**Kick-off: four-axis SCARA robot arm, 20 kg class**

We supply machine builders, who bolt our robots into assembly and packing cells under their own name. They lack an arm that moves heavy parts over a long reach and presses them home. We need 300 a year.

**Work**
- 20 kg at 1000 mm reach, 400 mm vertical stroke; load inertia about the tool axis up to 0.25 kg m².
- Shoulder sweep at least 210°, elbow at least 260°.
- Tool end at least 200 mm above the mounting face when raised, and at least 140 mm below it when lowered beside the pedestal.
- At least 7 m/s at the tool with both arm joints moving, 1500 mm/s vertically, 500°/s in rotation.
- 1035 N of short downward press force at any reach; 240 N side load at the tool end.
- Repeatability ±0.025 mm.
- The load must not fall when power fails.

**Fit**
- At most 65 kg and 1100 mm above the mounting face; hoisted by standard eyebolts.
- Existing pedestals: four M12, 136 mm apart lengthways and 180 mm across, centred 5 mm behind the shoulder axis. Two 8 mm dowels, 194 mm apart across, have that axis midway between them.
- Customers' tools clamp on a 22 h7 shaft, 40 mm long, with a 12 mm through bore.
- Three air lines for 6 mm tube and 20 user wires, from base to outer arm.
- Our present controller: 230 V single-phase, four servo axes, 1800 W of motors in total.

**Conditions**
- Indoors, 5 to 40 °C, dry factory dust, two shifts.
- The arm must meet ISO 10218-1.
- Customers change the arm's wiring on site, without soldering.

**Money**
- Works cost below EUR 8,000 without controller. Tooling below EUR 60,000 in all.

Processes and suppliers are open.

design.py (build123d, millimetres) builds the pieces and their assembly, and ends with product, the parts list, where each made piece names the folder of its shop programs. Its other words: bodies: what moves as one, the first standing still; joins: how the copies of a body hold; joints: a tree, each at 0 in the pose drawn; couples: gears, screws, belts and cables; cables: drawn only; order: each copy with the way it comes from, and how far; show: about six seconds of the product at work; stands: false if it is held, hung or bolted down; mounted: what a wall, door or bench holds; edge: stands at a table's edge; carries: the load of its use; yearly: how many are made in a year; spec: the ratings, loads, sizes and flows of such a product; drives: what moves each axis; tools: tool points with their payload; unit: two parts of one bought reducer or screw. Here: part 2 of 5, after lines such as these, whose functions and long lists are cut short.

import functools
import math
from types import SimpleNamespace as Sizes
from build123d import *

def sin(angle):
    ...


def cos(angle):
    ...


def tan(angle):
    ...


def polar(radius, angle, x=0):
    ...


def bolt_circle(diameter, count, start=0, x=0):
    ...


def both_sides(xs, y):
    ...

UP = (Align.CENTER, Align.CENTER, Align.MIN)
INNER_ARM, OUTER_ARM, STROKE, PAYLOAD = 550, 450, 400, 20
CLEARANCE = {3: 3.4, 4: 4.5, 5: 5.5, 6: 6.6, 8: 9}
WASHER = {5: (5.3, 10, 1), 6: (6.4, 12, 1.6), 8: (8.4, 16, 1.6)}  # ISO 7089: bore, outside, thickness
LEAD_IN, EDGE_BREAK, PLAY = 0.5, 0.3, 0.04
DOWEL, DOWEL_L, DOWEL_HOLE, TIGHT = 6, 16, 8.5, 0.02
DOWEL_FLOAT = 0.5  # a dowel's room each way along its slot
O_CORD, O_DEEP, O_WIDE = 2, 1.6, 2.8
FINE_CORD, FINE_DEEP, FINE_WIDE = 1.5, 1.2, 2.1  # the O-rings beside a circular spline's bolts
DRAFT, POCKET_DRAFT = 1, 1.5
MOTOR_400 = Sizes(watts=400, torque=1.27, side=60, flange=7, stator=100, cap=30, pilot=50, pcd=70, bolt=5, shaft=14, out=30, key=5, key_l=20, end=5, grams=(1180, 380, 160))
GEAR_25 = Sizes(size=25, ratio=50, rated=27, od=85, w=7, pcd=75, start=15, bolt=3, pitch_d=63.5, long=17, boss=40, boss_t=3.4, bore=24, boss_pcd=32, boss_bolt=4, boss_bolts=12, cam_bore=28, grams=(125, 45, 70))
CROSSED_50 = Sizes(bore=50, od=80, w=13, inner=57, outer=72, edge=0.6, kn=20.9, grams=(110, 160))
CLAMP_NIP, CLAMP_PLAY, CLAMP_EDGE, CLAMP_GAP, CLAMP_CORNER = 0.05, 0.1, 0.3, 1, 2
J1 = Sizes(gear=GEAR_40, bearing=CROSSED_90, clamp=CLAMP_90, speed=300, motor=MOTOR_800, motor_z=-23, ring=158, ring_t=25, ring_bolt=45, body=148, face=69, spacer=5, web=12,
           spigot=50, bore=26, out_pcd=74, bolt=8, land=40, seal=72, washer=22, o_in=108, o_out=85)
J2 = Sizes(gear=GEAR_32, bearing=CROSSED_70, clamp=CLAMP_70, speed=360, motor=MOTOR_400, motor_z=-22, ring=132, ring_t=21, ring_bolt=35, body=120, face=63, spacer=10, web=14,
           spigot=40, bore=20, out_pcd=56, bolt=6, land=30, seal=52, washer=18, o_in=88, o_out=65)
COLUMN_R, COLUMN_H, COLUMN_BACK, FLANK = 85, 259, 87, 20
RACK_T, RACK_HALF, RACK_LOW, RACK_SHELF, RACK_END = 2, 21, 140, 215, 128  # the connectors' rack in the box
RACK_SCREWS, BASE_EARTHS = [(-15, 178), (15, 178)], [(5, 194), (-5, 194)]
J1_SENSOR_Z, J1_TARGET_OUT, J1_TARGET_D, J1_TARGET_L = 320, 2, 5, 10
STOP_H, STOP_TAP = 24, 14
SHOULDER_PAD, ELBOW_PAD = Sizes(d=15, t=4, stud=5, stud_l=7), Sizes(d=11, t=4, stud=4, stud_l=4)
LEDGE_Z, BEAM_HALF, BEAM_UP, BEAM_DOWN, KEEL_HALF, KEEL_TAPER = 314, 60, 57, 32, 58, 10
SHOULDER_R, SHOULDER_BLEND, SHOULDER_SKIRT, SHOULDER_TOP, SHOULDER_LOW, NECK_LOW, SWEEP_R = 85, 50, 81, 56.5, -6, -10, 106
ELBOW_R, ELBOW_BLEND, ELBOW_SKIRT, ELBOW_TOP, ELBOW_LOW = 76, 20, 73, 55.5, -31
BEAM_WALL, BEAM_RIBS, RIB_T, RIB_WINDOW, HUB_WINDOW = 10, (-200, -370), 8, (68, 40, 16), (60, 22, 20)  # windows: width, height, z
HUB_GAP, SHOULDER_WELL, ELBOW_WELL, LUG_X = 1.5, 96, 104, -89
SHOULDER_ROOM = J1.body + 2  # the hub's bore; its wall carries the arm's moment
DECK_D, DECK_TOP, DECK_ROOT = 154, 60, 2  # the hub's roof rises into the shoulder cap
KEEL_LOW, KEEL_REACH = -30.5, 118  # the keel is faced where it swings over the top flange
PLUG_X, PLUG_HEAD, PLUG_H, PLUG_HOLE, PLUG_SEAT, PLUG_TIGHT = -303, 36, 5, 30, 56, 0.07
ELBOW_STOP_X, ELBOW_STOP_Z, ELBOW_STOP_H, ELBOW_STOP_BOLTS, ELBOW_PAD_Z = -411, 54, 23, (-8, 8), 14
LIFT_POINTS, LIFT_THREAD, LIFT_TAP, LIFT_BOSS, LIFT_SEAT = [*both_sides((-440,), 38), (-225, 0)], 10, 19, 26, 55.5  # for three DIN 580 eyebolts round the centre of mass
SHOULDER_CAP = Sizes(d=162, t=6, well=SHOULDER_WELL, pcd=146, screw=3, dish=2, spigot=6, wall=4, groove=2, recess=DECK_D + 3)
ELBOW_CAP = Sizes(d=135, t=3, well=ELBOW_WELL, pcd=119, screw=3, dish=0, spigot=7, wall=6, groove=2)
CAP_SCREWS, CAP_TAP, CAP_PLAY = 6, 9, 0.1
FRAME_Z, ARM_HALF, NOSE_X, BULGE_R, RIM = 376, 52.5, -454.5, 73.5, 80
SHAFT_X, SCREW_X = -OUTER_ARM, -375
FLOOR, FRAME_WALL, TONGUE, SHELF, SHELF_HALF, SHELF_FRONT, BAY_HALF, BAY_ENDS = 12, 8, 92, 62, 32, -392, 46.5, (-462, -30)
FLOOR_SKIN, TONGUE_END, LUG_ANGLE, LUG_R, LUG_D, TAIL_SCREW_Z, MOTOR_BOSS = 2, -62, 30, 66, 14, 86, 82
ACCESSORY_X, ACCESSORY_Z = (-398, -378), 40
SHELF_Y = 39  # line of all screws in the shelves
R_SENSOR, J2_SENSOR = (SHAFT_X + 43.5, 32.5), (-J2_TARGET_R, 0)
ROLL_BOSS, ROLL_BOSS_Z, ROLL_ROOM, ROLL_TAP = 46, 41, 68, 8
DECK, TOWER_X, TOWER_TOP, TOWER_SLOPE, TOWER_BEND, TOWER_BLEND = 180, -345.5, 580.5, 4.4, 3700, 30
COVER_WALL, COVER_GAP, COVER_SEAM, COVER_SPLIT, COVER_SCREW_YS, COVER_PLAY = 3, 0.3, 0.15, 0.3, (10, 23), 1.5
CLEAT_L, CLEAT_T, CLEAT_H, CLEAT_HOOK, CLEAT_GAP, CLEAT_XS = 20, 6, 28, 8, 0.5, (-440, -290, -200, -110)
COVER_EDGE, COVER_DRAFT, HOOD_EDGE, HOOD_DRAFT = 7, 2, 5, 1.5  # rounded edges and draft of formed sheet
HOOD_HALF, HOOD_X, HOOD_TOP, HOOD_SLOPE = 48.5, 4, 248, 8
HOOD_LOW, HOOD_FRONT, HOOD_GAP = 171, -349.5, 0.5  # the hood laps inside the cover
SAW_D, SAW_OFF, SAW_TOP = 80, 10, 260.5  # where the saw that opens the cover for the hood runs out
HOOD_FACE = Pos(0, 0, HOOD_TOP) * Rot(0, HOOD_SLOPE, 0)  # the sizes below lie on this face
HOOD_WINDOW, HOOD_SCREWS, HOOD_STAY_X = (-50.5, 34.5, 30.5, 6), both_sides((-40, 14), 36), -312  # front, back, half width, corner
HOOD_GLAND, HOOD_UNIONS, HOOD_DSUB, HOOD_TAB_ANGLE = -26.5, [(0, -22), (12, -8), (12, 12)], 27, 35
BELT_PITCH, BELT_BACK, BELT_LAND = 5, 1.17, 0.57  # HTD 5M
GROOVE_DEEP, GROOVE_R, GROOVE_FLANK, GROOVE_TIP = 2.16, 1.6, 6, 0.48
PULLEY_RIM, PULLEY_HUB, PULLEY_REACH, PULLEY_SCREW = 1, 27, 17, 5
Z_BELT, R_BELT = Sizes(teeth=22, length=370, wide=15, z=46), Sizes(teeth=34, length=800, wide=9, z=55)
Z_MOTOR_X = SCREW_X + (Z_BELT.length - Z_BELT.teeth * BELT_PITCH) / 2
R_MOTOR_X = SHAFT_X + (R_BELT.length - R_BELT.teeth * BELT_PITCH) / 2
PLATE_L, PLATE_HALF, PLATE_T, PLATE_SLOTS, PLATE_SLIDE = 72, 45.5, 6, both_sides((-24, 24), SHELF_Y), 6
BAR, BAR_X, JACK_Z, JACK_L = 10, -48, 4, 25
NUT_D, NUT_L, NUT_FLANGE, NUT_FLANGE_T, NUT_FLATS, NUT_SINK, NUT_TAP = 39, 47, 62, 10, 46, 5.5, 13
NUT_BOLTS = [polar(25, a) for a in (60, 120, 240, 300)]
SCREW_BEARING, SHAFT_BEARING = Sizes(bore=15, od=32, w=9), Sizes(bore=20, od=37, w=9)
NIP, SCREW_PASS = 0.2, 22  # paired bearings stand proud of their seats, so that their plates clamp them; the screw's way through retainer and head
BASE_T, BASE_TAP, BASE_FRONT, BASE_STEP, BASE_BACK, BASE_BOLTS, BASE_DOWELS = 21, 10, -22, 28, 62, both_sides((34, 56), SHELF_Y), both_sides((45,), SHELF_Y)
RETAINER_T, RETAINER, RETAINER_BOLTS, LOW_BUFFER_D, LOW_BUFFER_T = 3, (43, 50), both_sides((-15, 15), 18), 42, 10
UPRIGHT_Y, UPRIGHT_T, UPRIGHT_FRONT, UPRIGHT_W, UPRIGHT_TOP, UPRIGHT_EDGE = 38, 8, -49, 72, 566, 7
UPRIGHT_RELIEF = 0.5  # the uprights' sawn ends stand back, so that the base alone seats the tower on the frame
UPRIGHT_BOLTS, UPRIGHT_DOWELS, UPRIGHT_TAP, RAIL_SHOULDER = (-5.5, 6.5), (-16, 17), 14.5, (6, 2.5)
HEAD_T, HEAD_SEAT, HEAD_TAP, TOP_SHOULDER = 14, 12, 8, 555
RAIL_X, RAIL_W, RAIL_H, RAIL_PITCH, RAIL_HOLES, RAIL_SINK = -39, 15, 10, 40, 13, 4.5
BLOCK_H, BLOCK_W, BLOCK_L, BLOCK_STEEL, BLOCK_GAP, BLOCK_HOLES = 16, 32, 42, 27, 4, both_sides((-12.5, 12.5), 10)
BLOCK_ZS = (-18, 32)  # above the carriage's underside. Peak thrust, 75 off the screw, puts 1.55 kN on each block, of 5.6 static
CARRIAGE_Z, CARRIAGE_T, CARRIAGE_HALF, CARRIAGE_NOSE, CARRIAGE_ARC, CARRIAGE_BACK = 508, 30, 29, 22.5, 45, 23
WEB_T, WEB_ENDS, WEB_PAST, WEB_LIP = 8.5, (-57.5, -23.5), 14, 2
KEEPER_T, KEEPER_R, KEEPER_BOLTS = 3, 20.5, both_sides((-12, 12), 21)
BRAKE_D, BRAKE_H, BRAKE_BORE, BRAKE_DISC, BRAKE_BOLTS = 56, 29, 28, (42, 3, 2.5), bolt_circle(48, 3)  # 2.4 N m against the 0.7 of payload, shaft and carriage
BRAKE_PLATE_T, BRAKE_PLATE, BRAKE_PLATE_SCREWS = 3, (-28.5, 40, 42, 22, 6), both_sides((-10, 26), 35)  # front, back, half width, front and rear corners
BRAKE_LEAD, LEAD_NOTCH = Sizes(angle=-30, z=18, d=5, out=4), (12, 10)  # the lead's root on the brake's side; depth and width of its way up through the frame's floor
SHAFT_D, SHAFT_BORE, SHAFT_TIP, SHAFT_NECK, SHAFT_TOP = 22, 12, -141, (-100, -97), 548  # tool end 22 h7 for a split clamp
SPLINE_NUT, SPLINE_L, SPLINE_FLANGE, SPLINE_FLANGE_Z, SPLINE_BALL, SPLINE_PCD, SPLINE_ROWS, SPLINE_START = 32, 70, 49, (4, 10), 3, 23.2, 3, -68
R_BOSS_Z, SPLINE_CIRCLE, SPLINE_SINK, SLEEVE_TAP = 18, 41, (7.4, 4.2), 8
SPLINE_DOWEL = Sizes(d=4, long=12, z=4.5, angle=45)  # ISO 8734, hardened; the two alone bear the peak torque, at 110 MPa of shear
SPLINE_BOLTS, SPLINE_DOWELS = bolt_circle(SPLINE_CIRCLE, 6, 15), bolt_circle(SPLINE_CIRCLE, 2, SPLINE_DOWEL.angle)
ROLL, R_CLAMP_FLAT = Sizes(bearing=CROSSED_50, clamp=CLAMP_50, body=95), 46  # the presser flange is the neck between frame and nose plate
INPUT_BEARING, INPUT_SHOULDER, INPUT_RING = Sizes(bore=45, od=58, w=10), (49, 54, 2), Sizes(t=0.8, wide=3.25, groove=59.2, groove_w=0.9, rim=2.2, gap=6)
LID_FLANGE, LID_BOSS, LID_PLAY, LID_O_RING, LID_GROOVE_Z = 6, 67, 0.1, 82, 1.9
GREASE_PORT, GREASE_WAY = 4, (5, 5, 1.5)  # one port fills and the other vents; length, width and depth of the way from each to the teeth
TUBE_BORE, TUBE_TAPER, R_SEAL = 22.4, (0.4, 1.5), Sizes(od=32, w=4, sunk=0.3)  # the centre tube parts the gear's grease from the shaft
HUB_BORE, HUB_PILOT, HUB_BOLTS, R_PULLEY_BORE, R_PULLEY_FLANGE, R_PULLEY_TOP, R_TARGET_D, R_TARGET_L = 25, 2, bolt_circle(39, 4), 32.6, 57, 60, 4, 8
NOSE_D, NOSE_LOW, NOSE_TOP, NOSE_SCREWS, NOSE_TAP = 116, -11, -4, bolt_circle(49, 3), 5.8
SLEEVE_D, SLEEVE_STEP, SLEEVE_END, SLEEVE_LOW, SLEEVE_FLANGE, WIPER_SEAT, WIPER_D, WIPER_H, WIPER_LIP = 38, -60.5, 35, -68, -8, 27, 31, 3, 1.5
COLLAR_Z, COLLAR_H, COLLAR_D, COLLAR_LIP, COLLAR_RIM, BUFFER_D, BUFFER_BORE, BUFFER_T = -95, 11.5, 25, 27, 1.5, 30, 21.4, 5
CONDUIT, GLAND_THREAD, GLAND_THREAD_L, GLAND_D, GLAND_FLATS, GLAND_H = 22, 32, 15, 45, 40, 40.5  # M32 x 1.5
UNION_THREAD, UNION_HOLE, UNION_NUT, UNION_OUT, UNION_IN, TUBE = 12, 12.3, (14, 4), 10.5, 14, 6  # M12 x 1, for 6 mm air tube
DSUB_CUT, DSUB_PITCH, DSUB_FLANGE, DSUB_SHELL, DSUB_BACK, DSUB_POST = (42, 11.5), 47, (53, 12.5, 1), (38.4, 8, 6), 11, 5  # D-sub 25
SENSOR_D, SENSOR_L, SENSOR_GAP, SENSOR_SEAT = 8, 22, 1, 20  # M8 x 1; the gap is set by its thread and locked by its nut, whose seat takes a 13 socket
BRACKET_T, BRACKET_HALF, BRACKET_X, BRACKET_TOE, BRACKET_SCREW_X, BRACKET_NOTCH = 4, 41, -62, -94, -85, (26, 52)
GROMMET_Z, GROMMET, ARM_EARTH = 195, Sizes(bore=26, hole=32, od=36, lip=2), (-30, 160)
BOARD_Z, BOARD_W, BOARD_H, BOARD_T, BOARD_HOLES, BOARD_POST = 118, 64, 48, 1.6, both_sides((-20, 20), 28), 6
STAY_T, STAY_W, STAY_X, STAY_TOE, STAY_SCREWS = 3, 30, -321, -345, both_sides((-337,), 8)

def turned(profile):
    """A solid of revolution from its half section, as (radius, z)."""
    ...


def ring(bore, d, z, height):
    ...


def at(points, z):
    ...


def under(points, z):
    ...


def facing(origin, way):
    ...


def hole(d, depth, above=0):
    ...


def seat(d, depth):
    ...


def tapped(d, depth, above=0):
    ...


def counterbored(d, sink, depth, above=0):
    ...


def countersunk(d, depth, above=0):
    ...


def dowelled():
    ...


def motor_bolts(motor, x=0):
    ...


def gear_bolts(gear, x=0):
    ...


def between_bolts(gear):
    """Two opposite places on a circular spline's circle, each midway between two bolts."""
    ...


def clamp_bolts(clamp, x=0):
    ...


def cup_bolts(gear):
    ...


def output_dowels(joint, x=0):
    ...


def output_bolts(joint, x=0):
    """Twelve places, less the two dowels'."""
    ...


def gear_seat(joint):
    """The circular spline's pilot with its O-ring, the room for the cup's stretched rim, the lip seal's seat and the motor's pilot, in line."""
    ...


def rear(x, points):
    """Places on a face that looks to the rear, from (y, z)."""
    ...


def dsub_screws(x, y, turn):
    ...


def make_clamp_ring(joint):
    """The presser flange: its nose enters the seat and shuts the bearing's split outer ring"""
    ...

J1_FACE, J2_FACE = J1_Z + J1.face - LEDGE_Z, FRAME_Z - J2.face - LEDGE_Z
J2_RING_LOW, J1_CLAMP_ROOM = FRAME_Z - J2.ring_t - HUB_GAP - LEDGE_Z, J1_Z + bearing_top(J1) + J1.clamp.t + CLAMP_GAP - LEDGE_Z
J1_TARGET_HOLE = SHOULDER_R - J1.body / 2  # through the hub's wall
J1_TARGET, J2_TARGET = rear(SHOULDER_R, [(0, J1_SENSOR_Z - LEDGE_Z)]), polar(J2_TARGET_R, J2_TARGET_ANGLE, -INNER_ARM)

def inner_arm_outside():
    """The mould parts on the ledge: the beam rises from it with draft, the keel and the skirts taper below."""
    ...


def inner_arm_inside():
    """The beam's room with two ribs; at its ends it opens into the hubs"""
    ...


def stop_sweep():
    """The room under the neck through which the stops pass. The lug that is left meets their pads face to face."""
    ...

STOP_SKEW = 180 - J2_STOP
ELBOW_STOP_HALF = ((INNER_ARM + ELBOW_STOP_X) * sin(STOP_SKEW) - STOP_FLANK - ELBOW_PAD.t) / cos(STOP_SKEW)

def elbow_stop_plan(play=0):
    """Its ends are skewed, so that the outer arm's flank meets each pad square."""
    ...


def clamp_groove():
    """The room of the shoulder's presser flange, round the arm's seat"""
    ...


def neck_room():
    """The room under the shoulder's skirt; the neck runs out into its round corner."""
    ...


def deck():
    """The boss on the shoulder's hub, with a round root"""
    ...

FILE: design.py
def make_inner_arm():
    shoulder, elbow = [(0, 0)], [(-INNER_ARM, 0)]
    with BuildPart() as arm:
        add(inner_arm_outside())
        add(inner_arm_inside(), mode=Mode.SUBTRACT)
        extrude(Pos(0, 0, NECK_LOW) * stop_sweep(), -BEAM_DOWN, dir=(0, 0, 1), mode=Mode.SUBTRACT)
        with at(shoulder, KEEL_LOW):
            hole(2 * KEEL_REACH, BEAM_DOWN)
        add(neck_room(), mode=Mode.SUBTRACT)
        with under(shoulder, SHOULDER_LOW):  # the reducer's room and its seat
            seat(SHOULDER_ROOM, J1_FACE - SHOULDER_LOW)
        add(clamp_groove(), mode=Mode.SUBTRACT)
        with at(shoulder, SHOULDER_TOP):
            hole(2 * SHOULDER_R + 2, 0, above=2)
        add(deck())
        with at(shoulder, DECK_TOP):
            seat(SHOULDER_WELL, DECK_TOP - J1_FACE - J1.web)
        with under(shoulder, J1_FACE):
            seat(J1.spigot, J1.web)
        with at(elbow, ELBOW_TOP):
            hole(2 * ELBOW_R + 2, 0, above=3)
            seat(J2.ring + 2 * HUB_GAP, ELBOW_TOP - J2_RING_LOW)
            hole(J2.body + 2 * HUB_GAP, ELBOW_TOP - J2_FACE)
        with at(elbow, J2_FACE):
            seat(J2.spigot, J2.web)
        with under(elbow, ELBOW_LOW):
            hole(ELBOW_CAP.d + 3, 0, above=2)
            seat(ELBOW_WELL, J2_FACE - J2.web - ELBOW_LOW)
        for joint, x, top in ((J1, 0, J1_FACE + J1.web), (J2, -INNER_ARM, J2_FACE)):
            with at(output_bolts(joint, x), top):
                hole(CLEARANCE[joint.bolt], joint.web)
            with at(output_dowels(joint, x), top):
                hole(DOWEL + TIGHT, joint.web)
        with at(bolt_circle(SHOULDER_CAP.pcd, CAP_SCREWS, 30), DECK_TOP):
            tapped(SHOULDER_CAP.screw, CAP_TAP)
        with under(bolt_circle(ELBOW_CAP.pcd, CAP_SCREWS, 30, -INNER_ARM), ELBOW_LOW):
            tapped(ELBOW_CAP.screw, CAP_TAP)
        with at([(PLUG_X, 0)], PLUG_SEAT):  # the core's print, bored for its plug
            hole(PLUG_HEAD + 1, 0, above=2)
            seat(PLUG_HOLE, BEAM_WALL + 1)
        extrude(Pos(ELBOW_STOP_X, 0, ELBOW_STOP_Z) * elbow_stop_plan(0.1), BEAM_WALL, dir=(0, 0, 1), mode=Mode.SUBTRACT)
        with at([(ELBOW_STOP_X, y) for y in ELBOW_STOP_BOLTS], ELBOW_STOP_Z):
            tapped(6, STOP_TAP + 1)
        with at(LIFT_POINTS, LIFT_SEAT):
            hole(LIFT_BOSS, 0, above=2)
            tapped(LIFT_THREAD, LIFT_TAP)
        with at([J2_TARGET], ELBOW_TOP):
            tapped(4, 9.5)
        with Locations(*J1_TARGET):
            hole(J1_TARGET_D - TIGHT, J1_TARGET_HOLE)
    return arm.part


def cap_profile(cap):
    """With z = 0 under its rim; the spigot carries an O-ring and is hollow over the bolt heads."""
    r, c, groove = (cap.well - CAP_PLAY) / 2, LEAD_IN, cap.well / 2 - O_DEEP
    return [(0, cap.t), (cap.d / 2 - c, cap.t), (cap.d / 2, cap.t - c), (cap.d / 2, 0), (r, 0), (r, -cap.groove), (groove, -cap.groove), (groove, -cap.groove - O_WIDE), (r, -cap.groove - O_WIDE),
            (r, c - cap.spigot), (r - c, -cap.spigot), (r - cap.wall, -cap.spigot), (r - cap.wall, cap.dish), (0, cap.dish)]


def make_cap(cap):
    with BuildPart() as disc:
        add(turned(cap_profile(cap)))
        with at(bolt_circle(cap.pcd, CAP_SCREWS, 30), cap.t):
            countersunk(cap.screw, cap.t)
        with at(bolt_circle(cap.pcd, 2), cap.t):  # two of its screws jack it off its O-ring here
            hole(cap.screw, cap.t)
    return disc.part


def make_shoulder_cap():
    """It lies on the hub's deck, which stands in a recess between spigot and rim"""
    with BuildPart() as cap:
        add(make_cap(SHOULDER_CAP))
        add(ring(SHOULDER_CAP.well - CAP_PLAY, SHOULDER_CAP.recess, 0, DECK_TOP - BEAM_UP), mode=Mode.SUBTRACT)
    return cap.part


def make_elbow_cap():
    return make_cap(ELBOW_CAP)


PLUG_PROFILE = [(0, PLUG_H), (PLUG_HEAD / 2 - LEAD_IN, PLUG_H), (PLUG_HEAD / 2, PLUG_H - LEAD_IN), (PLUG_HEAD / 2, 0), ((PLUG_HOLE + PLUG_TIGHT) / 2, 0), ((PLUG_HOLE + PLUG_TIGHT) / 2, -7), (PLUG_HOLE / 2 - LEAD_IN, -8.5), (0, -8.5)]


def make_core_plug():
    with BuildPart() as plug:
        add(turned(PLUG_PROFILE))
    return plug.part


ELBOW_PAD_PLACES = [facing((0, side * ELBOW_STOP_HALF, ELBOW_PAD_Z), (-sin(STOP_SKEW), side * cos(STOP_SKEW), 0)) for side in (-1, 1)]


def make_elbow_stop():
    with BuildPart() as stop:
        extrude(elbow_stop_plan(), ELBOW_STOP_H, dir=(0, 0, 1))
        with at([(0, y) for y in ELBOW_STOP_BOLTS], ELBOW_STOP_H):
            counterbored(6, 6.5, ELBOW_STOP_H)
        with Locations(*ELBOW_PAD_PLACES):
            tapped(ELBOW_PAD.stud, ELBOW_PAD.stud_l + 1)
    return stop.part


# Outer arm

R_GEAR_TOP = R_BOSS_Z + GEAR_25.long
R_GEAR_Z, INPUT_Z = R_GEAR_TOP - GEAR_25.w, R_GEAR_TOP + INPUT_SHOULDER[2]
R_BEARING_LOW = ROLL.clamp.nose - CLAMP_NIP
R_BEARING_TOP = R_BEARING_LOW + CROSSED_50.w
FRAME_LUGS = [polar(LUG_R, side * LUG_ANGLE) for side in (-1, 1)]
PLATE_SCREWS = [(x + dx, y) for x in (Z_MOTOR_X, R_MOTOR_X) for dx, y in PLATE_SLOTS]
BAR_SCREWS = both_sides((Z_MOTOR_X + BAR_X, R_MOTOR_X + BAR_X), SHELF_Y)
BRACKET_SCREWS = both_sides((BRACKET_SCREW_X,), SHELF_Y)
ACCESSORY_PLACES = [facing((x, y, ACCESSORY_Z), (0, y, 0)) for x, y in both_sides(ACCESSORY_X, ARM_HALF)]
TAIL_PLACES = [facing((*polar(BULGE_R, side * LUG_ANGLE), TAIL_SCREW_Z), (*polar(1, side * LUG_ANGLE), 0)) for side in (-1, 1)]


def shifted(points, dx):
    return [(x + dx, y) for x, y in points]


def frame_plan(inset):
    with BuildSketch() as plan:
        with Locations((NOSE_X / 2, 0)):
            SlotCenterToCenter(-NOSE_X, 2 * (ARM_HALF - inset))
        Circle(BULGE_R - inset)
    return plan.sketch


def frame_outside(top=TONGUE):
    with BuildPart() as body:
        extrude(Pos(0, 0, top) * frame_plan((RIM - top) * tan(DRAFT)), -top, taper=DRAFT)
    return body.part


def frame_inside(top=TONGUE + 5, stock=0):
    """The trough, with a shelf along each side, the roll reducer's boss, the motor's boss and two lugs in the tail"""
    floor, lean = FLOOR + FLOOR_SKIN, tan(POCKET_DRAFT)
    with BuildPart() as inside:
        extrude(Pos(0, 0, top) * frame_plan(FRAME_WALL - (top - floor) * lean), floor - top, taper=POCKET_DRAFT)
        with BuildSketch(Plane.XY.offset(floor - 1)):
            with Locations(*both_sides((SHELF_FRONT / 2,), SHELF_HALF + 25)):
                RectangleRounded(-SHELF_FRONT, 50, 5)
            Circle(BULGE_R - FRAME_WALL + 1, mode=Mode.SUBTRACT)
            Rectangle(2 * LUG_R - 50, 4 * BULGE_R, mode=Mode.SUBTRACT)
        extrude(amount=SHELF + stock - floor + 1, taper=POCKET_DRAFT, mode=Mode.SUBTRACT)
        with BuildSketch(Plane.XY.offset(floor - 1)) as boss:
            r = ROLL_BOSS + (ROLL_BOSS_Z - floor) * lean
            Polygon(*[(SHAFT_X + x, y) for x, y in ((-BULGE_R, -BULGE_R), (r / cos(45) - BULGE_R, -BULGE_R), (r, -r * tan(22.5)), (r, r * tan(22.5)), (r / cos(45) - BULGE_R, BULGE_R), (-BULGE_R, BULGE_R))], align=None)
            fillet(boss.vertices().group_by(Axis.X)[-1], 10)
        extrude(amount=ROLL_BOSS_Z - floor + 1, taper=POCKET_DRAFT, mode=Mode.SUBTRACT)
        with at([(0, 0)], floor - 1):
            Cone(MOTOR_BOSS / 2 + 1, MOTOR_BOSS / 2, -J2.motor_z + stock - floor + 1, align=UP, mode=Mode.SUBTRACT)
        with at(FRAME_LUGS, floor - 1):
            Cone(LUG_D / 2 + 0.5 + (top - floor) * lean, LUG_D / 2 + 0.5, top - floor + 2, align=UP, mode=Mode.SUBTRACT)
        fillet(inside.faces().sort_by(Axis.Z)[0].edges(), 3)
    return inside.part


def tongue_plan():
    """What stands above the rim, inside the cover: the tongue round nose and sides, and the two lugs."""
    inset = COVER_WALL + COVER_GAP
    with BuildSketch() as plan:
        with Locations(*FRAME_LUGS):
            Circle(LUG_D / 2)
        Circle(BULGE_R - COVER_WALL - 0.05, mode=Mode.INTERSECT)
        with BuildLine():
            half = ARM_HALF - inset
            Polyline((NOSE_X, -half), (TONGUE_END, -half), (TONGUE_END, half), (NOSE_X, half))
            ThreePointArc((NOSE_X, half), (NOSE_X - half, 0), (NOSE_X, -half))
        make_face()
    return plan.sketch


def bay_plan():
    with BuildSketch() as plan:
        with Locations((sum(BAY_ENDS) / 2, 0)):
            RectangleRounded(BAY_ENDS[1] - BAY_ENDS[0], 2 * BAY_HALF, 10)
    return plan.sketch


def brake_plate_plan(play=0):
    front, back, half, *corners = BRAKE_PLATE
    with BuildSketch() as plan:
        with Locations(((front + back) / 2, 0)):
            Rectangle(back - front + 2 * play, 2 * (half + play))
        for end, corner in zip((0, -1), corners):
            fillet(plan.vertices().group_by(Axis.X)[end], corner + play)
    return plan.sketch


def lead_notch_plan():
    """In the side of the brake's bore: the brake comes up with its lead on"""
    with BuildSketch() as plan:
        with Locations(polar(BRAKE_D / 2, BRAKE_LEAD.angle, SCREW_X)):
            SlotOverall(2 * LEAD_NOTCH[0], LEAD_NOTCH[1], rotation=BRAKE_LEAD.angle)
    return plan.sketch


def make_frame():
    with BuildPart() as frame:
        add(frame_outside(RIM))
        extrude(Pos(0, 0, RIM) * tongue_plan(), TONGUE - RIM)
        add(frame_inside(), mode=Mode.SUBTRACT)
        extrude(Pos(0, 0, SHELF) * bay_plan(), TONGUE, mode=Mode.SUBTRACT)
        with under([(0, 0)], 0):
            gear_seat(J2)
        with at(gear_bolts(J2.gear), FLOOR):
            hole(WASHER[J2.gear.bolt][1] + 1, 0, above=SHELF)
            hole(CLEARANCE[J2.gear.bolt], FLOOR)
        with at(motor_bolts(J2.motor), -J2.motor_z):
            tapped(J2.motor.bolt, 11)
        with at([R_SENSOR, J2_SENSOR], FLOOR):
            hole(SENSOR_SEAT, 0, above=ROLL_BOSS_Z)
            hole(SENSOR_D, FLOOR)
        with under([(SHAFT_X, 0)], 0):  # the roll bearing's seat and the flexspline's room
            seat(CROSSED_50.od, R_BEARING_TOP)
            hole(CROSSED_50.outer, R_BEARING_TOP + 1.5)
            hole(ROLL_ROOM, ROLL_BOSS_Z)
        with at([(SHAFT_X, 0)], ROLL_BOSS_Z):
            seat(GEAR_25.od, ROLL_BOSS_Z - R_GEAR_Z)
        with at(gear_bolts(GEAR_25, SHAFT_X), R_GEAR_Z):
            tapped(GEAR_25.bolt, ROLL_TAP)
        with under(clamp_bolts(ROLL.clamp, SHAFT_X), 0):
            tapped(ROLL.clamp.screw, ROLL_TAP)
        with at([(SCREW_X, 0)], 0):  # the brake's bore, in line with the ball screw
            hole(BRAKE_D, 0, above=SHELF)
        extrude(lead_notch_plan(), BRAKE_LEAD.z, mode=Mode.SUBTRACT)
        extrude(Pos(SCREW_X, 0, 0) * brake_plate_plan(0.3), BRAKE_PLATE_T, mode=Mode.SUBTRACT)
        with under([(SCREW_X, 0)], BRAKE_PLATE_T):
            seat(BRAKE_D, FLOOR)
        with under(shifted(BRAKE_PLATE_SCREWS, SCREW_X), BRAKE_PLATE_T):
            tapped(4, 10.5)
        with at(shifted(BASE_BOLTS, SCREW_X), SHELF):
            tapped(6, 16)
        with at(shifted(BASE_DOWELS, SCREW_X), SHELF):
            dowelled()
        with at(PLATE_SCREWS + BAR_SCREWS + BRACKET_SCREWS, SHELF):
            tapped(5, 14)
        with Locations(*ACCESSORY_PLACES):
            tapped(4, 10)
        with Locations(*TAIL_PLACES):
            tapped(4, 11)
    return frame.part


def make_brake_plate():
    """It lies flush in the frame's underside and carries the brake"""
    with BuildPart() as plate:
        extrude(brake_plate_plan(), BRAKE_PLATE_T)
        with under(BRAKE_PLATE_SCREWS, 0):
            countersunk(4, BRAKE_PLATE_T)
        with under(BRAKE_BOLTS, 0):
            countersunk(3, BRAKE_PLATE_T)
    return plate.part


def make_motor_plate():
    """It slides in its slots to tension the belt"""
    with BuildPart() as plate:
        with BuildSketch():
            RectangleRounded(PLATE_L, 2 * PLATE_HALF, 3)
            Circle(MOTOR_400.pilot / 2 + 0.2, mode=Mode.SUBTRACT)
            with Locations(*PLATE_SLOTS):
                SlotCenterToCenter(PLATE_SLIDE, CLEARANCE[5], mode=Mode.SUBTRACT)
        extrude(amount=PLATE_T)
        with at(motor_bolts(MOTOR_400), PLATE_T):
            hole(MOTOR_400.bolt, PLATE_T)
    return plate.part


def make_tension_bar():
    with BuildPart() as bar:
        Box(BAR, 2 * PLATE_HALF, BAR, align=UP)
        with at(both_sides((0,), SHELF_Y), BAR):
            hole(CLEARANCE[5], BAR)
        with Locations(*rear(BAR / 2, [(0, JACK_Z)])):
            hole(4, BAR)
    return bar.part


def upright_places(xs, z):
    return [facing((x, y, z), (0, y, 0)) for x, y in both_sides(xs, UPRIGHT_Y)]


def screw_base_plan():
    with BuildSketch() as plan:
        half = UPRIGHT_Y + UPRIGHT_T
        Polygon((BASE_FRONT, -UPRIGHT_Y), (BASE_STEP, -UPRIGHT_Y), (BASE_STEP, -half), (BASE_BACK, -half), (BASE_BACK, half), (BASE_STEP, half), (BASE_STEP, UPRIGHT_Y), (BASE_FRONT, UPRIGHT_Y), align=None)
        fillet([v for v in plan.vertices() if v.X == BASE_STEP and abs(v.Y) == UPRIGHT_Y], 4.5)
    return plan.sketch


def make_screw_base():
    """It bridges the belts and holds the ball screw's fixed bearings"""
    with BuildPart() as base:
        extrude(screw_base_plan(), BASE_T)
        with at([(0, 0)], BASE_T):
            seat(SCREW_BEARING.od, 2 * SCREW_BEARING.w - NIP)
            hole(SCREW_BEARING.od - 4, BASE_T)
        with at(RETAINER_BOLTS + shifted(STAY_SCREWS, -SCREW_X), BASE_T):
            tapped(4, BASE_TAP)
        with at(BASE_BOLTS, BASE_T):
            hole(CLEARANCE[6], BASE_T)
        with at(BASE_DOWELS, BASE_T):
            hole(DOWEL + TIGHT, BASE_T)
        with Locations(*upright_places(UPRIGHT_BOLTS, UPRIGHT_EDGE)):
            tapped(5, UPRIGHT_TAP)
        with Locations(*upright_places(UPRIGHT_DOWELS, UPRIGHT_EDGE)):
            dowelled()
    return base.part


def make_screw_retainer():
    with BuildPart() as plate:
        with BuildSketch():
            RectangleRounded(*RETAINER, 5)
            Circle(SCREW_PASS / 2, mode=Mode.SUBTRACT)
        extrude(amount=RETAINER_T)
        with at(RETAINER_BOLTS, RETAINER_T):
            countersunk(4, RETAINER_T)
    return plate.part


UPRIGHT_L, UPRIGHT_MIDDLE = UPRIGHT_TOP - SHELF - 2 * UPRIGHT_RELIEF, (SHELF + UPRIGHT_TOP) / 2
RAIL_SCREWS = [(k - (RAIL_HOLES - 1) / 2) * RAIL_PITCH for k in range(RAIL_HOLES)]
UPRIGHT_HOLES, UPRIGHT_PINS = ([(end * (UPRIGHT_TOP - UPRIGHT_EDGE - UPRIGHT_MIDDLE), x) for end in (-1, 1) for x in xs] for xs in (UPRIGHT_BOLTS, UPRIGHT_DOWELS))
UPRIGHT_SLOT_PINS, UPRIGHT_ROUND_PINS = UPRIGHT_PINS[::2], UPRIGHT_PINS[1::2]  # at each end the rear dowel locates; the front one only squares, in a slot along their line of centres


def make_upright():
    """Lying flat, inner face down, with a shoulder for the rail. Its ends are alike, so it serves on both sides"""
    with BuildPart() as upright:
        with Locations((0, UPRIGHT_FRONT + UPRIGHT_W / 2, 0)):
            Box(UPRIGHT_L, UPRIGHT_W, UPRIGHT_T, align=UP)
        with Locations((0, RAIL_X + RAIL_W / 2, 0)):
            Box(UPRIGHT_L, *RAIL_SHOULDER, align=(Align.CENTER, Align.MIN, Align.MAX))
        with at(UPRIGHT_HOLES, UPRIGHT_T):
            counterbored(5, 5, UPRIGHT_T)
        with at(UPRIGHT_ROUND_PINS, UPRIGHT_T):
            hole(DOWEL + TIGHT, UPRIGHT_T)
        with BuildSketch():
            with Locations(*UPRIGHT_SLOT_PINS):
                SlotCenterToCenter(2 * DOWEL_FLOAT, DOWEL + TIGHT, rotation=90)
        extrude(amount=UPRIGHT_T, mode=Mode.SUBTRACT)
        with at([(z, RAIL_X) for z in RAIL_SCREWS], UPRIGHT_T):
            hole(3, UPRIGHT_T)
    return upright.part


def cover_back(y, inset=0):
    """Where the tower's rear wall lies at y."""
    return TOWER_X - inset - abs(y) * tan(COVER_DRAFT)


def screw_head_plan():
    with BuildSketch() as plan:
        Polygon((BASE_FRONT, -UPRIGHT_Y), *[(cover_back(y, COVER_WALL + 0.05) - SCREW_X, y) for y in (-UPRIGHT_Y, 0, UPRIGHT_Y)], (BASE_FRONT, UPRIGHT_Y), align=None)
    return plan.sketch


COVER_SCREWS_Y = [side * y for side in (-1, 1) for y in COVER_SCREW_YS]
HEAD_TAPS = [facing((cover_back(y, COVER_WALL) - SCREW_X, y, HEAD_T / 2), (1, math.copysign(tan(COVER_DRAFT), y), 0)) for y in COVER_SCREWS_Y]

def make_screw_head():
    """It ties the uprights, holds the floating bearing and the upper buffer, and takes the cover's screws"""
    with BuildPart() as head:
        extrude(screw_head_plan(), HEAD_T)
        with at([(0, 0)], HEAD_T):
            seat(SCREW_BEARING.od, HEAD_SEAT)
            hole(SCREW_PASS, HEAD_T)
        with Locations(*upright_places(UPRIGHT_BOLTS, HEAD_T - UPRIGHT_EDGE)):
            tapped(5, UPRIGHT_TAP)
        with Locations(*upright_places(UPRIGHT_DOWELS, HEAD_T - UPRIGHT_EDGE)):
            dowelled()
        with Locations(*HEAD_TAPS):
            tapped(4, HEAD_TAP)
    return head.part


SHAFT_AHEAD, BLOCK_Y = SHAFT_X - SCREW_X, UPRIGHT_Y - BLOCK_H


def carriage_plan():
    centre = SHAFT_AHEAD - CARRIAGE_NOSE + CARRIAGE_ARC
    corner = centre - math.sqrt(CARRIAGE_ARC**2 - CARRIAGE_HALF**2)
    with BuildSketch() as plan:
        with BuildLine():
            Polyline((corner, -CARRIAGE_HALF), (CARRIAGE_BACK, -CARRIAGE_HALF), (CARRIAGE_BACK, CARRIAGE_HALF), (corner, CARRIAGE_HALF))
            ThreePointArc((corner, CARRIAGE_HALF), (centre - CARRIAGE_ARC, 0), (corner, -CARRIAGE_HALF))
        make_face()
        fillet(plan.vertices(), 5.5)
    return plan.sketch


def web_plan():
    with BuildSketch() as plan:
        with Locations((WEB_ENDS[0], BLOCK_Y - WEB_T)):
            Rectangle(WEB_ENDS[1] - WEB_ENDS[0], WEB_T + WEB_LIP, align=(Align.MIN, Align.MIN))
    return plan.sketch


WEB_LOW, WEB_TOP, BLOCK_BED = BLOCK_ZS[0] - WEB_PAST, BLOCK_ZS[1] + WEB_PAST, (RAIL_X - BLOCK_W / 2, RAIL_X + BLOCK_W / 2 + 1.5)
BLOCK_SCREWS = [(RAIL_X + x, z + up) for z in BLOCK_ZS for x, up in BLOCK_HOLES]


def make_carriage():
    """It rests on the ball nut's flange and carries the tool shaft in two bearings; its web lies on both guide blocks, against a lip"""
    with BuildPart() as carriage:
        extrude(carriage_plan(), CARRIAGE_T, dir=(0, 0, 1))
        extrude(Pos(0, 0, WEB_LOW) * web_plan(), WEB_TOP - WEB_LOW)
        with Locations((BLOCK_BED[0], BLOCK_Y, WEB_LOW)):
            Box(BLOCK_BED[1] - BLOCK_BED[0], BLOCK_H, WEB_TOP - WEB_LOW, align=(Align.MIN, Align.MIN, Align.MIN), mode=Mode.SUBTRACT)
        with at([(SHAFT_AHEAD, 0)], CARRIAGE_T):
            seat(SHAFT_BEARING.od, 2 * SHAFT_BEARING.w - NIP)
            hole(SHAFT_BEARING.od - 4, CARRIAGE_T)
        with under([(0, 0)], 0):
            seat(NUT_D, CARRIAGE_T)
        with under(NUT_BOLTS, 0):
            tapped(5, NUT_TAP)
        with at(shifted(KEEPER_BOLTS, SHAFT_AHEAD), CARRIAGE_T):
            tapped(3, 8)
        with Locations(*[facing((x, -CARRIAGE_HALF, z), (0, -1, 0)) for x, z in BLOCK_SCREWS]):
            counterbored(3, CARRIAGE_HALF + BLOCK_Y - WEB_T, CARRIAGE_HALF + BLOCK_Y)
    return carriage.part


def make_bearing_keeper():
    with BuildPart() as keeper:
        with BuildSketch():
            Circle(KEEPER_R)
            RectangleRounded(2 * KEEPER_BOLTS[-1][0] + 9, 2 * KEEPER_BOLTS[-1][1] + 9, 4.5)
            Circle(SHAFT_BEARING.od / 2 - 1.75, mode=Mode.SUBTRACT)
        extrude(amount=KEEPER_T)
        with at(KEEPER_BOLTS, KEEPER_T):
            hole(CLEARANCE[3], KEEPER_T)
    return keeper.part


def pulley_tip(belt):
    return belt.teeth * BELT_PITCH / (2 * math.pi) - BELT_LAND


@functools.cache
def pulley_plan(belt_teeth):
    """The HTD form: a round root, flared flanks and rounded tips."""
    tip = belt_teeth * BELT_PITCH / (2 * math.pi) - BELT_LAND
    x, y = polar(GROOVE_R, 90 + GROOVE_FLANK)
    with BuildSketch() as groove:
        with BuildLine():
            Polyline((x, y), (GROOVE_DEEP, y + (GROOVE_DEEP - x) * tan(GROOVE_FLANK)), (GROOVE_DEEP, -y - (GROOVE_DEEP - x) * tan(GROOVE_FLANK)), (x, -y))
            ThreePointArc((x, -y), (-GROOVE_R, 0), (x, y))
        make_face()
    with BuildSketch() as plan:
        Circle(tip)
        with PolarLocations(tip - GROOVE_DEEP + GROOVE_R, belt_teeth):
            add(groove.sketch, mode=Mode.SUBTRACT)
        fillet([v for v in plan.vertices() if math.hypot(v.X, v.Y) > tip - 0.01], GROOVE_TIP)
    return plan.sketch


# Roll drive, in the outer arm's heights

R_TEETH_Z, INPUT_TOP = R_BELT.z - R_BELT.wide / 2 - 0.5, INPUT_Z + INPUT_BEARING.w
R_HUB_TOP, LID_TOP, TUBE_D = INPUT_TOP + HUB_PILOT, INPUT_TOP + INPUT_RING.rim, GEAR_25.bore - PLAY / 2
R_SEAL_Z = R_HUB_TOP - R_SEAL.sunk - R_SEAL.w
R_PULLEY_PROFILE = [(R_PULLEY_BORE / 2, R_HUB_TOP + NIP), (INPUT_BEARING.bore / 2, R_HUB_TOP + NIP), (INPUT_BEARING.bore / 2, INPUT_TOP + LEAD_IN), (INPUT_BEARING.bore / 2 + LEAD_IN, INPUT_TOP),
                    (INPUT_SHOULDER[0] / 2, INPUT_TOP), (INPUT_SHOULDER[0] / 2, R_TEETH_Z - PULLEY_RIM), (R_PULLEY_FLANGE / 2, R_TEETH_Z - PULLEY_RIM), (R_PULLEY_FLANGE / 2, R_TEETH_Z),
                    (pulley_tip(R_BELT), R_TEETH_Z), (pulley_tip(R_BELT), R_PULLEY_TOP), (R_PULLEY_BORE / 2, R_PULLEY_TOP)]


def make_roll_pulley():
    """Its screws pass the hub into the wave generator, and the lip seal passes its bore. It has no upper flange, so that the belt comes down over it"""
    with BuildPart() as pulley:
        add(turned(R_PULLEY_PROFILE))
        with BuildSketch(Plane.XY.offset(R_TEETH_Z)):
            Circle(pulley_tip(R_BELT) + 1)
            add(pulley_plan(R_BELT.teeth), mode=Mode.SUBTRACT)
        extrude(amount=R_PULLEY_TOP - R_TEETH_Z, mode=Mode.SUBTRACT)
        with at(HUB_BOLTS, R_PULLEY_TOP):
            hole(CLEARANCE[3], R_PULLEY_TOP)
    return pulley.part


CAM_PILOT = GEAR_25.cam_bore - PLAY / 2
HUB_PROFILE = [(R_SEAL.od / 2 + LEAD_IN, R_HUB_TOP), (INPUT_BEARING.bore / 2 - LEAD_IN, R_HUB_TOP), (INPUT_BEARING.bore / 2, R_HUB_TOP - LEAD_IN), (INPUT_BEARING.bore / 2, INPUT_Z),
               (INPUT_SHOULDER[0] / 2, INPUT_Z), (INPUT_SHOULDER[0] / 2, R_GEAR_TOP), (CAM_PILOT / 2, R_GEAR_TOP), (CAM_PILOT / 2, R_GEAR_TOP - HUB_PILOT), (HUB_BORE / 2, R_GEAR_TOP - HUB_PILOT),
               (HUB_BORE / 2, R_SEAL_Z), (R_SEAL.od / 2, R_SEAL_Z), (R_SEAL.od / 2, R_HUB_TOP - LEAD_IN)]


def make_roll_hub():
    """It runs in the lid's bearing, centres the wave generator and holds the lip seal that runs on the centre tube"""
    with BuildPart() as hub:
        add(turned(HUB_PROFILE))
        with at(HUB_BOLTS, R_HUB_TOP):
            hole(CLEARANCE[3], INPUT_TOP)
    return hub.part


LID_SEAT, LID_PILOT, LID_FACE = INPUT_BEARING.od - TIGHT, GEAR_25.od - LID_PLAY, R_GEAR_TOP + LID_FLANGE
LID_GROOVE, GREASE_PORTS = (GEAR_25.od - 2 * FINE_DEEP, R_GEAR_TOP + LID_GROOVE_Z), between_bolts(GEAR_25)
LID_PROFILE = [(LID_SEAT / 2 + LEAD_IN, LID_TOP), (LID_SEAT / 2, LID_TOP - LEAD_IN), (LID_SEAT / 2, INPUT_Z), (INPUT_SHOULDER[1] / 2, INPUT_Z), (INPUT_SHOULDER[1] / 2, R_GEAR_TOP + 0.5),
               (ROLL_ROOM / 2, R_GEAR_TOP + 0.5), (ROLL_ROOM / 2, R_GEAR_TOP), (LID_PILOT / 2 - LEAD_IN, R_GEAR_TOP), (LID_PILOT / 2, R_GEAR_TOP + LEAD_IN),
               (LID_PILOT / 2, LID_FACE), (LID_BOSS / 2, LID_FACE), (LID_BOSS / 2, LID_TOP)]


def grease_ways_plan():
    long, wide, _ = GREASE_WAY
    with BuildSketch() as plan:
        with PolarLocations((GEAR_25.pcd - long) / 2, len(GREASE_PORTS), 90):
            SlotCenterToCenter(long, wide)
    return plan.sketch


def make_roll_lid():
    """Of steel, so that the bearing's fit stays when warm; shoulder and retaining ring take the wave generator's thrust. It shares the circular spline's seat and screws,
    which are tightened while the input is turned, so that the wave generator centres it"""
    with BuildPart() as lid:
        add(turned(LID_PROFILE))
        add(ring(INPUT_SHOULDER[1], INPUT_RING.groove, INPUT_TOP, INPUT_RING.groove_w), mode=Mode.SUBTRACT)
        add(ring(LID_GROOVE[0], GEAR_25.od, LID_GROOVE[1], FINE_WIDE), mode=Mode.SUBTRACT)
        extrude(Pos(0, 0, R_GEAR_TOP) * grease_ways_plan(), GREASE_WAY[2], mode=Mode.SUBTRACT)
        with at(gear_bolts(GEAR_25), LID_FACE):
            hole(CLEARANCE[GEAR_25.bolt], LID_FLANGE)
        with at(GREASE_PORTS, LID_FACE):
            hole(GREASE_PORT, LID_FLANGE)
    return lid.part


R_OUTPUT_PROFILE = [(TUBE_BORE / 2 + LEAD_IN, SPLINE_FLANGE_Z[1]), (CROSSED_50.bore / 2 - LEAD_IN, SPLINE_FLANGE_Z[1]), (CROSSED_50.bore / 2, SPLINE_FLANGE_Z[1] + LEAD_IN), (CROSSED_50.bore / 2, R_BEARING_TOP),
                    (CROSSED_50.inner / 2, R_BEARING_TOP), (CROSSED_50.inner / 2, R_BOSS_Z - 0.5), (GEAR_25.boss / 2, R_BOSS_Z - 0.5), (GEAR_25.boss / 2, R_BOSS_Z), (TUBE_D / 2, R_BOSS_Z),
                    (TUBE_D / 2, R_HUB_TOP - TUBE_TAPER[1]), (TUBE_D / 2 - TUBE_TAPER[0], R_HUB_TOP), (TUBE_BORE / 2, R_HUB_TOP), (TUBE_BORE / 2, SPLINE_FLANGE_Z[1] + LEAD_IN)]


def make_roll_output_flange():
    """It carries the flexspline and drives the spline nut by two dowels; with the sleeve it clamps the nut's flange and the bearing's inner ring.
    Its centre tube pilots the cup and runs up to the lip seal"""
    with BuildPart() as flange:
        add(turned(R_OUTPUT_PROFILE))
        with at(cup_bolts(GEAR_25), R_BOSS_Z):
            hole(GEAR_25.boss_bolt, R_BOSS_Z)
        with at(SPLINE_BOLTS, R_BOSS_Z):
            hole(*SPLINE_SINK)
            hole(CLEARANCE[4], R_BOSS_Z)
        with at(SPLINE_DOWELS, R_BOSS_Z):
            hole(SPLINE_DOWEL.d - TIGHT, R_BOSS_Z)
    return flange.part


def make_roll_clamp_ring():
    """The roll bearing's presser flange; its flat lets the brake pass."""
    with BuildPart() as clamp:
        add(make_clamp_ring(ROLL))
        split(bisect_by=Plane.YZ.offset(R_CLAMP_FLAT), keep=Keep.BOTTOM)
    return clamp.part


SPLINE_LOW = SPLINE_FLANGE_Z[1] - SPLINE_L
SLEEVE_PROFILE = [(SPLINE_NUT / 2 + LEAD_IN, SPLINE_FLANGE_Z[0]), (CROSSED_50.bore / 2 - LEAD_IN, SPLINE_FLANGE_Z[0]), (CROSSED_50.bore / 2, SPLINE_FLANGE_Z[0] - LEAD_IN), (CROSSED_50.bore / 2, R_BEARING_LOW),
                  (CROSSED_50.inner / 2, R_BEARING_LOW), (CROSSED_50.inner / 2, SLEEVE_FLANGE), (SLEEVE_D / 2 - PLAY / 2, SLEEVE_FLANGE), (SLEEVE_D / 2 - PLAY / 2, SLEEVE_STEP), (SLEEVE_END / 2, SLEEVE_STEP - LEAD_IN),
                  (SLEEVE_END / 2, SLEEVE_LOW + LEAD_IN), (SLEEVE_END / 2 - LEAD_IN, SLEEVE_LOW), (WIPER_SEAT / 2, SLEEVE_LOW), (WIPER_SEAT / 2, SPLINE_LOW - 2.5), (SPLINE_NUT / 2, SPLINE_LOW - 0.5),
                  (SPLINE_NUT / 2, SPLINE_FLANGE_Z[0] - LEAD_IN)]


def make_output_sleeve():
    with BuildPart() as sleeve:
        add(turned(SLEEVE_PROFILE))
        with at(SPLINE_BOLTS, SPLINE_FLANGE_Z[0]):
            tapped(4, SLEEVE_TAP)
        with under(NOSE_SCREWS, SLEEVE_FLANGE):
            tapped(3, NOSE_TAP)
    return sleeve.part


NOSE_RECESS = ROLL.body / 2 + CLAMP_GAP
NOSE_PROFILE = [(SLEEVE_D / 2, NOSE_LOW), (NOSE_D / 2 - 1, NOSE_LOW), (NOSE_D / 2, NOSE_LOW + 1), (NOSE_D / 2, NOSE_TOP - EDGE_BREAK), (NOSE_D / 2 - EDGE_BREAK, NOSE_TOP),
                (NOSE_RECESS + EDGE_BREAK, NOSE_TOP), (NOSE_RECESS, NOSE_TOP - EDGE_BREAK), (NOSE_RECESS, SLEEVE_FLANGE), (SLEEVE_D / 2 + LEAD_IN, SLEEVE_FLANGE), (SLEEVE_D / 2, SLEEVE_FLANGE - LEAD_IN)]
R_TARGET = (R_SENSOR[0] - SHAFT_X, R_SENSOR[1])


def make_nose_plate():
    """It turns with the sleeve, laps round the presser flange to shield the bearing, and carries the origin target, a steel pin."""
    with BuildPart() as plate:
        add(turned(NOSE_PROFILE))
        with under(NOSE_SCREWS, NOSE_LOW):
            countersunk(3, -NOSE_LOW)
        with at([R_TARGET], NOSE_TOP):
            hole(R_TARGET_D - TIGHT, -NOSE_LOW)
    return plate.part


COLLAR_PROFILE = [(SHAFT_D / 2 + PLAY / 2, 0), (COLLAR_LIP / 2, 0), (COLLAR_LIP / 2, COLLAR_RIM), (COLLAR_D / 2, COLLAR_RIM), (COLLAR_D / 2, COLLAR_H - COLLAR_RIM), (BUFFER_D / 2, COLLAR_H - COLLAR_RIM), (BUFFER_D / 2, COLLAR_H),
                  (SHAFT_D / 2 + PLAY / 2, COLLAR_H)]
COLLAR_SCREWS = [facing((0, side * COLLAR_D / 2, COLLAR_H / 2), (0, side, 0)) for side in (-1, 1)]


def make_shaft_collar():
    with BuildPart() as collar:
        add(turned(COLLAR_PROFILE))
        with Locations(*COLLAR_SCREWS):
            hole(CLEARANCE[4], COLLAR_D / 2)
    return collar.part


def rubber_ring(d, t):
    with BuildPart() as buffer:
        with BuildSketch():
            Circle(d / 2)
            Circle(BUFFER_BORE / 2, mode=Mode.SUBTRACT)
        extrude(amount=t)
    return buffer.part


def make_buffer():
    return rubber_ring(BUFFER_D, BUFFER_T)


def make_lower_buffer():
    """The ball nut's flange lands on it; all screw heads there are sunk"""
    return rubber_ring(LOW_BUFFER_D, LOW_BUFFER_T)


# Covers and brackets


def tower_outline(inset):
    back, deck, top, front = TOWER_X - inset, DECK - inset, TOWER_TOP - inset, NOSE_X - BULGE_R
    with BuildSketch() as side:
        Polygon((front, 0), (2 * BULGE_R, 0), (2 * BULGE_R, deck), (back, deck), (back, top - inset * tan(TOWER_SLOPE)), (front, top - (TOWER_X - front) * tan(TOWER_SLOPE)), align=None)
        fillet(side.vertices().sort_by_distance((back, deck, 0))[0], TOWER_BLEND + inset)
    return side.sketch


@functools.cache
def cover_body(inset, low=RIM - 10, past=8):
    """The far half of tower, side band and elbow dome, a little past the rim and the middle plane."""
    half, r = ARM_HALF - inset, BULGE_R - inset
    with BuildSketch(Plane.XY.offset(RIM)) as nose:
        with Locations((NOSE_X + 100, 0)):
            SlotCenterToCenter(200, 2 * half)
    with BuildPart() as plan:
        revolve(nose.sketch, Axis((NOSE_X - ARM_HALF + TOWER_BEND, 0, RIM), (0, 1, 0)), 9)
        extrude(nose.sketch, low - RIM)
        with BuildSketch(Plane.XY.offset(low)) as band:
            Circle(r)
            Rectangle(-TOWER_X - TOWER_BLEND, 2 * half, align=(Align.MAX, Align.CENTER))
            Rectangle(-2 * NOSE_X, 2 * half, mode=Mode.INTERSECT)
            fillet([v for v in band.vertices() if v.X > 1 and abs(v.Y) > 1], COVER_EDGE + 2 - inset)
        extrude(amount=DECK)
    with BuildPart() as side:
        loft([Plane.XZ.offset(-y) * tower_outline(inset + y * tan(COVER_DRAFT)) for y in (-past - 2, BULGE_R)], ruled=True)
    with BuildPart() as body:
        add(plan.part & side.part)
        crown = [f for f in body.faces() if f.center().Z > DECK - 10 and abs(f.normal_at().Y - sin(COVER_DRAFT)) < 1e-3]
        fillet([e for f in crown for e in f.edges() if e.center().Y > 0 and (e.bounding_box().size.Y < 1 or e.center().Z > TOWER_TOP - 30 or e.center().X > 0)], COVER_EDGE - inset)
        with BuildSketch(Plane.XZ):
            with BuildLine():
                Polyline((0, RIM + r - 0.1), (0, low), (r - 0.1, low), (r - 0.1, RIM))
                RadiusArc((r - 0.1, RIM), (0, RIM + r - 0.1), 0.1 - r)
            make_face()
        revolve(axis=Axis.Z)
        split(bisect_by=Plane.XZ.offset(past), keep=Keep.BOTTOM)
    return body.part


def hood_half(z, inset=0):
    return HOOD_HALF - inset - (z - HOOD_LOW) * tan(HOOD_DRAFT)


@functools.cache
def hood_body(inset, low=HOOD_LOW - 10):
    with BuildPart() as body:
        with BuildSketch(Plane.XY.offset(low)):
            with Locations(((HOOD_X + HOOD_FRONT - 15) / 2, 0)):
                SlotCenterToCenter(HOOD_X - HOOD_FRONT + 15, 2 * hood_half(low, inset))
        extrude(amount=DECK, taper=HOOD_DRAFT)
        split(bisect_by=Plane(HOOD_FACE).offset(-inset), keep=Keep.BOTTOM)
        fillet(body.faces().sort_by(Axis.Z)[-1].edges(), HOOD_EDGE - inset)
    return body.part


def hood_opening():
    """The hood's room in the cover, and the saw's run-out above it."""
    with BuildPart() as opening:
        with BuildSketch(Plane.XZ):
            with Locations((TOWER_X + SAW_OFF, SAW_TOP)):
                Circle(SAW_D / 2)
        extrude(amount=ARM_HALF, both=True)
        split(bisect_by=Plane((0, HOOD_HALF + HOOD_GAP, HOOD_LOW), z_dir=(0, cos(HOOD_DRAFT), sin(HOOD_DRAFT))), keep=Keep.BOTTOM)
        add(hood_body(-HOOD_GAP))
    return opening.part


TOWER_SCREWS = [Pos(SCREW_X, 0, UPRIGHT_TOP - HEAD_T) * place * Pos(0, 0, COVER_WALL) for place in HEAD_TAPS]


@functools.cache
def make_far_cover():
    """A formed half shell. It hooks on the frame's tongue, and comes off sideways once lifted."""
    with BuildPart() as cover:
        add(cover_body(0))
        add(cover_body(COVER_WALL), mode=Mode.SUBTRACT)
        split(bisect_by=Plane.XZ.offset(-COVER_SPLIT / 2), keep=Keep.BOTTOM)
        split(bisect_by=Plane.XY.offset(RIM + COVER_SEAM))
        add(hood_opening(), mode=Mode.SUBTRACT)
        with Locations(*TOWER_SCREWS[2:], TAIL_PLACES[1]):
            hole(4 + COVER_PLAY, 2 * COVER_WALL, above=0.5)
    return cover.part


def make_near_cover():
    with BuildPart() as cover:
        add(mirror(make_far_cover(), Plane.XZ, mode=Mode.PRIVATE))
    return cover.part


CLEAT_REBATE = (CLEAT_HOOK + CLEAT_GAP, ARM_HALF - COVER_WALL - BAY_HALF + 0.2)


def make_cover_cleat():
    """Cemented inside a cover, it hooks behind the frame's tongue and lets the sheet slide as it warms"""
    with BuildPart() as cleat:
        Box(CLEAT_L, CLEAT_H, CLEAT_T, align=(Align.CENTER, Align.MIN, Align.MIN))
        with Locations((0, 0, CLEAT_T)):
            Box(CLEAT_L, *CLEAT_REBATE, align=(Align.CENTER, Align.MIN, Align.MAX), mode=Mode.SUBTRACT)
    return cleat.part


def hood_window():
    front, back, half, corner = HOOD_WINDOW
    with BuildSketch() as window:
        with Locations(((front + back) / 2, 0)):
            RectangleRounded(back - front, 2 * half, corner)
    return window.sketch


def on_hood(points, z=0):
    return [HOOD_FACE * Pos(x, y, z) for x, y in points]


HOOD_PLACES = on_hood([*HOOD_SCREWS, (HOOD_STAY_X, 0)])


@functools.cache
def hood_shell():
    """It is parted through its window, so that both pieces come off round the conduit."""
    with BuildPart() as shell:
        add(hood_body(0))
        add(hood_body(COVER_WALL), mode=Mode.SUBTRACT)
        split(bisect_by=Plane.XY.offset(HOOD_LOW))
        split(bisect_by=Plane.YZ.offset(HOOD_FRONT))
        extrude(Pos(0, 0, HOOD_TOP) * hood_window(), 4 * COVER_WALL, both=True, mode=Mode.SUBTRACT)
        with Locations(*HOOD_PLACES):
            hole(3 + COVER_PLAY, COVER_WALL + 0.5, above=0.5)
    return shell.part


def make_hood():
    with BuildPart() as hood:
        add(hood_shell())
        split(bisect_by=Plane.YZ.offset(HOOD_X - COVER_SPLIT / 2), keep=Keep.BOTTOM)
    return hood.part


def make_hood_end():
    with BuildPart() as end:
        add(hood_shell())
        split(bisect_by=Plane.YZ.offset(HOOD_X + COVER_SPLIT / 2))
    return end.part


def bent_strip(points, t):
    """The side view of sheet along a middle line, bent to an inner radius of its thickness."""
    with BuildSketch(Plane.XZ) as side:
        with BuildLine():
            FilletPolyline(*points, radius=1.5 * t)
            offset(amount=t / 2)
        make_face()
    return side.sketch


def under_hood(x, t):
    """The height of the middle of sheet that lies against the hood's inside."""
    return HOOD_TOP - x * tan(HOOD_SLOPE) - (COVER_WALL + t / 2) / cos(HOOD_SLOPE)


BRACKET_END = HOOD_X + BRACKET_HALF
BRACKET_LINE = [(BRACKET_TOE - 10, SHELF + BRACKET_T / 2), (BRACKET_X - BRACKET_T / 2, SHELF + BRACKET_T / 2), *[(x, under_hood(x, BRACKET_T)) for x in (BRACKET_X - BRACKET_T / 2, BRACKET_END + 10)]]
BOARD_POSTS = [(y, BOARD_Z + up) for up, y in BOARD_HOLES]


def make_harness_bracket():
    """Its top is the panel for gland, air unions and user socket; its web carries the grommet and the board"""
    with BuildPart() as bracket:
        extrude(bent_strip(BRACKET_LINE, BRACKET_T), PLATE_HALF, both=True)
        split(bisect_by=Plane.YZ.offset(BRACKET_TOE))
        with BuildSketch(Plane(HOOD_FACE).offset(-COVER_WALL + 1)):
            with Locations((BRACKET_END, 0)):
                Rectangle(2 * BRACKET_HALF, 4 * BRACKET_HALF)
            with Locations((HOOD_X, 0)):
                Circle(BRACKET_HALF, mode=Mode.SUBTRACT)
            with Locations((HOOD_GLAND, 0)):
                Circle(GLAND_THREAD / 2 + 0.2)
            with Locations((HOOD_DSUB, 0)):
                RectangleRounded(*DSUB_CUT[::-1], 1.5)
        extrude(amount=-BRACKET_T - 2, mode=Mode.SUBTRACT)
        with BuildSketch(Plane.YZ.offset(BRACKET_X - BRACKET_T - 1)):  # the foot alone is wide enough for its screws
            with Locations(*[(side * (BRACKET_HALF + 5), RIM + HOOD_TOP / 2) for side in (-1, 1)]):
                Rectangle(10, HOOD_TOP)
        extrude(amount=-2 * BRACKET_X, mode=Mode.SUBTRACT)
        with BuildSketch(Plane.YZ.offset(BRACKET_X)):
            with Locations((0, GROMMET_Z)):
                Circle(GROMMET.hole / 2)
        extrude(amount=-BRACKET_T, mode=Mode.SUBTRACT)
        with BuildSketch(Plane.XY.offset(SHELF)):  # the way up for the sensors' and the brake's leads
            with Locations((BRACKET_TOE, 0)):
                RectangleRounded(*BRACKET_NOTCH, 4)
        extrude(amount=BRACKET_T, mode=Mode.SUBTRACT)
        with at(BRACKET_SCREWS, SHELF + BRACKET_T):
            hole(CLEARANCE[5], BRACKET_T)
        for places, d in ((on_hood(HOOD_UNIONS, -COVER_WALL), UNION_HOLE), (on_hood(HOOD_SCREWS + dsub_screws(HOOD_DSUB, 0, 90), -COVER_WALL), 3),
                          (rear(BRACKET_X, [ARM_EARTH]), 4), (rear(BRACKET_X, BOARD_POSTS), 3)):
            with Locations(*places):
                hole(d, BRACKET_T + 0.1, above=0.1)
    return bracket.part


STAY_END = HOOD_STAY_X + 12
STAY_LINE = [(STAY_TOE - 10, SHELF + BASE_T + STAY_T / 2), (STAY_X - STAY_T / 2, SHELF + BASE_T + STAY_T / 2), *[(x, under_hood(x, STAY_T)) for x in (STAY_X - STAY_T / 2, STAY_END + 5)]]


def make_hood_stay():
    """It carries the hood's front end"""
    with BuildPart() as stay:
        extrude(bent_strip(STAY_LINE, STAY_T), STAY_W / 2, both=True)
        split(bisect_by=Plane.YZ.offset(STAY_TOE))
        with Locations(*on_hood([(STAY_END, 0)])):
            Box(STAY_W, STAY_W, STAY_W, align=(Align.MIN, Align.CENTER, Align.CENTER), mode=Mode.SUBTRACT)
        with at(STAY_SCREWS, SHELF + BASE_T + STAY_T):
            hole(CLEARANCE[4], STAY_T)
        with Locations(*on_hood([(HOOD_STAY_X, 0)], -COVER_WALL)):
            hole(3, STAY_T + 0.1, above=0.1)
    return stay.part


RACK_LINE = [(RACK_LOW - 10, RACK_T / 2), (RACK_SHELF - RACK_T / 2, RACK_T / 2), (RACK_SHELF - RACK_T / 2, RACK_END - COLUMN_BACK + 5)]
RACK_HOLES = [(z, -y) for y, z in RACK_SCREWS + BASE_EARTHS]
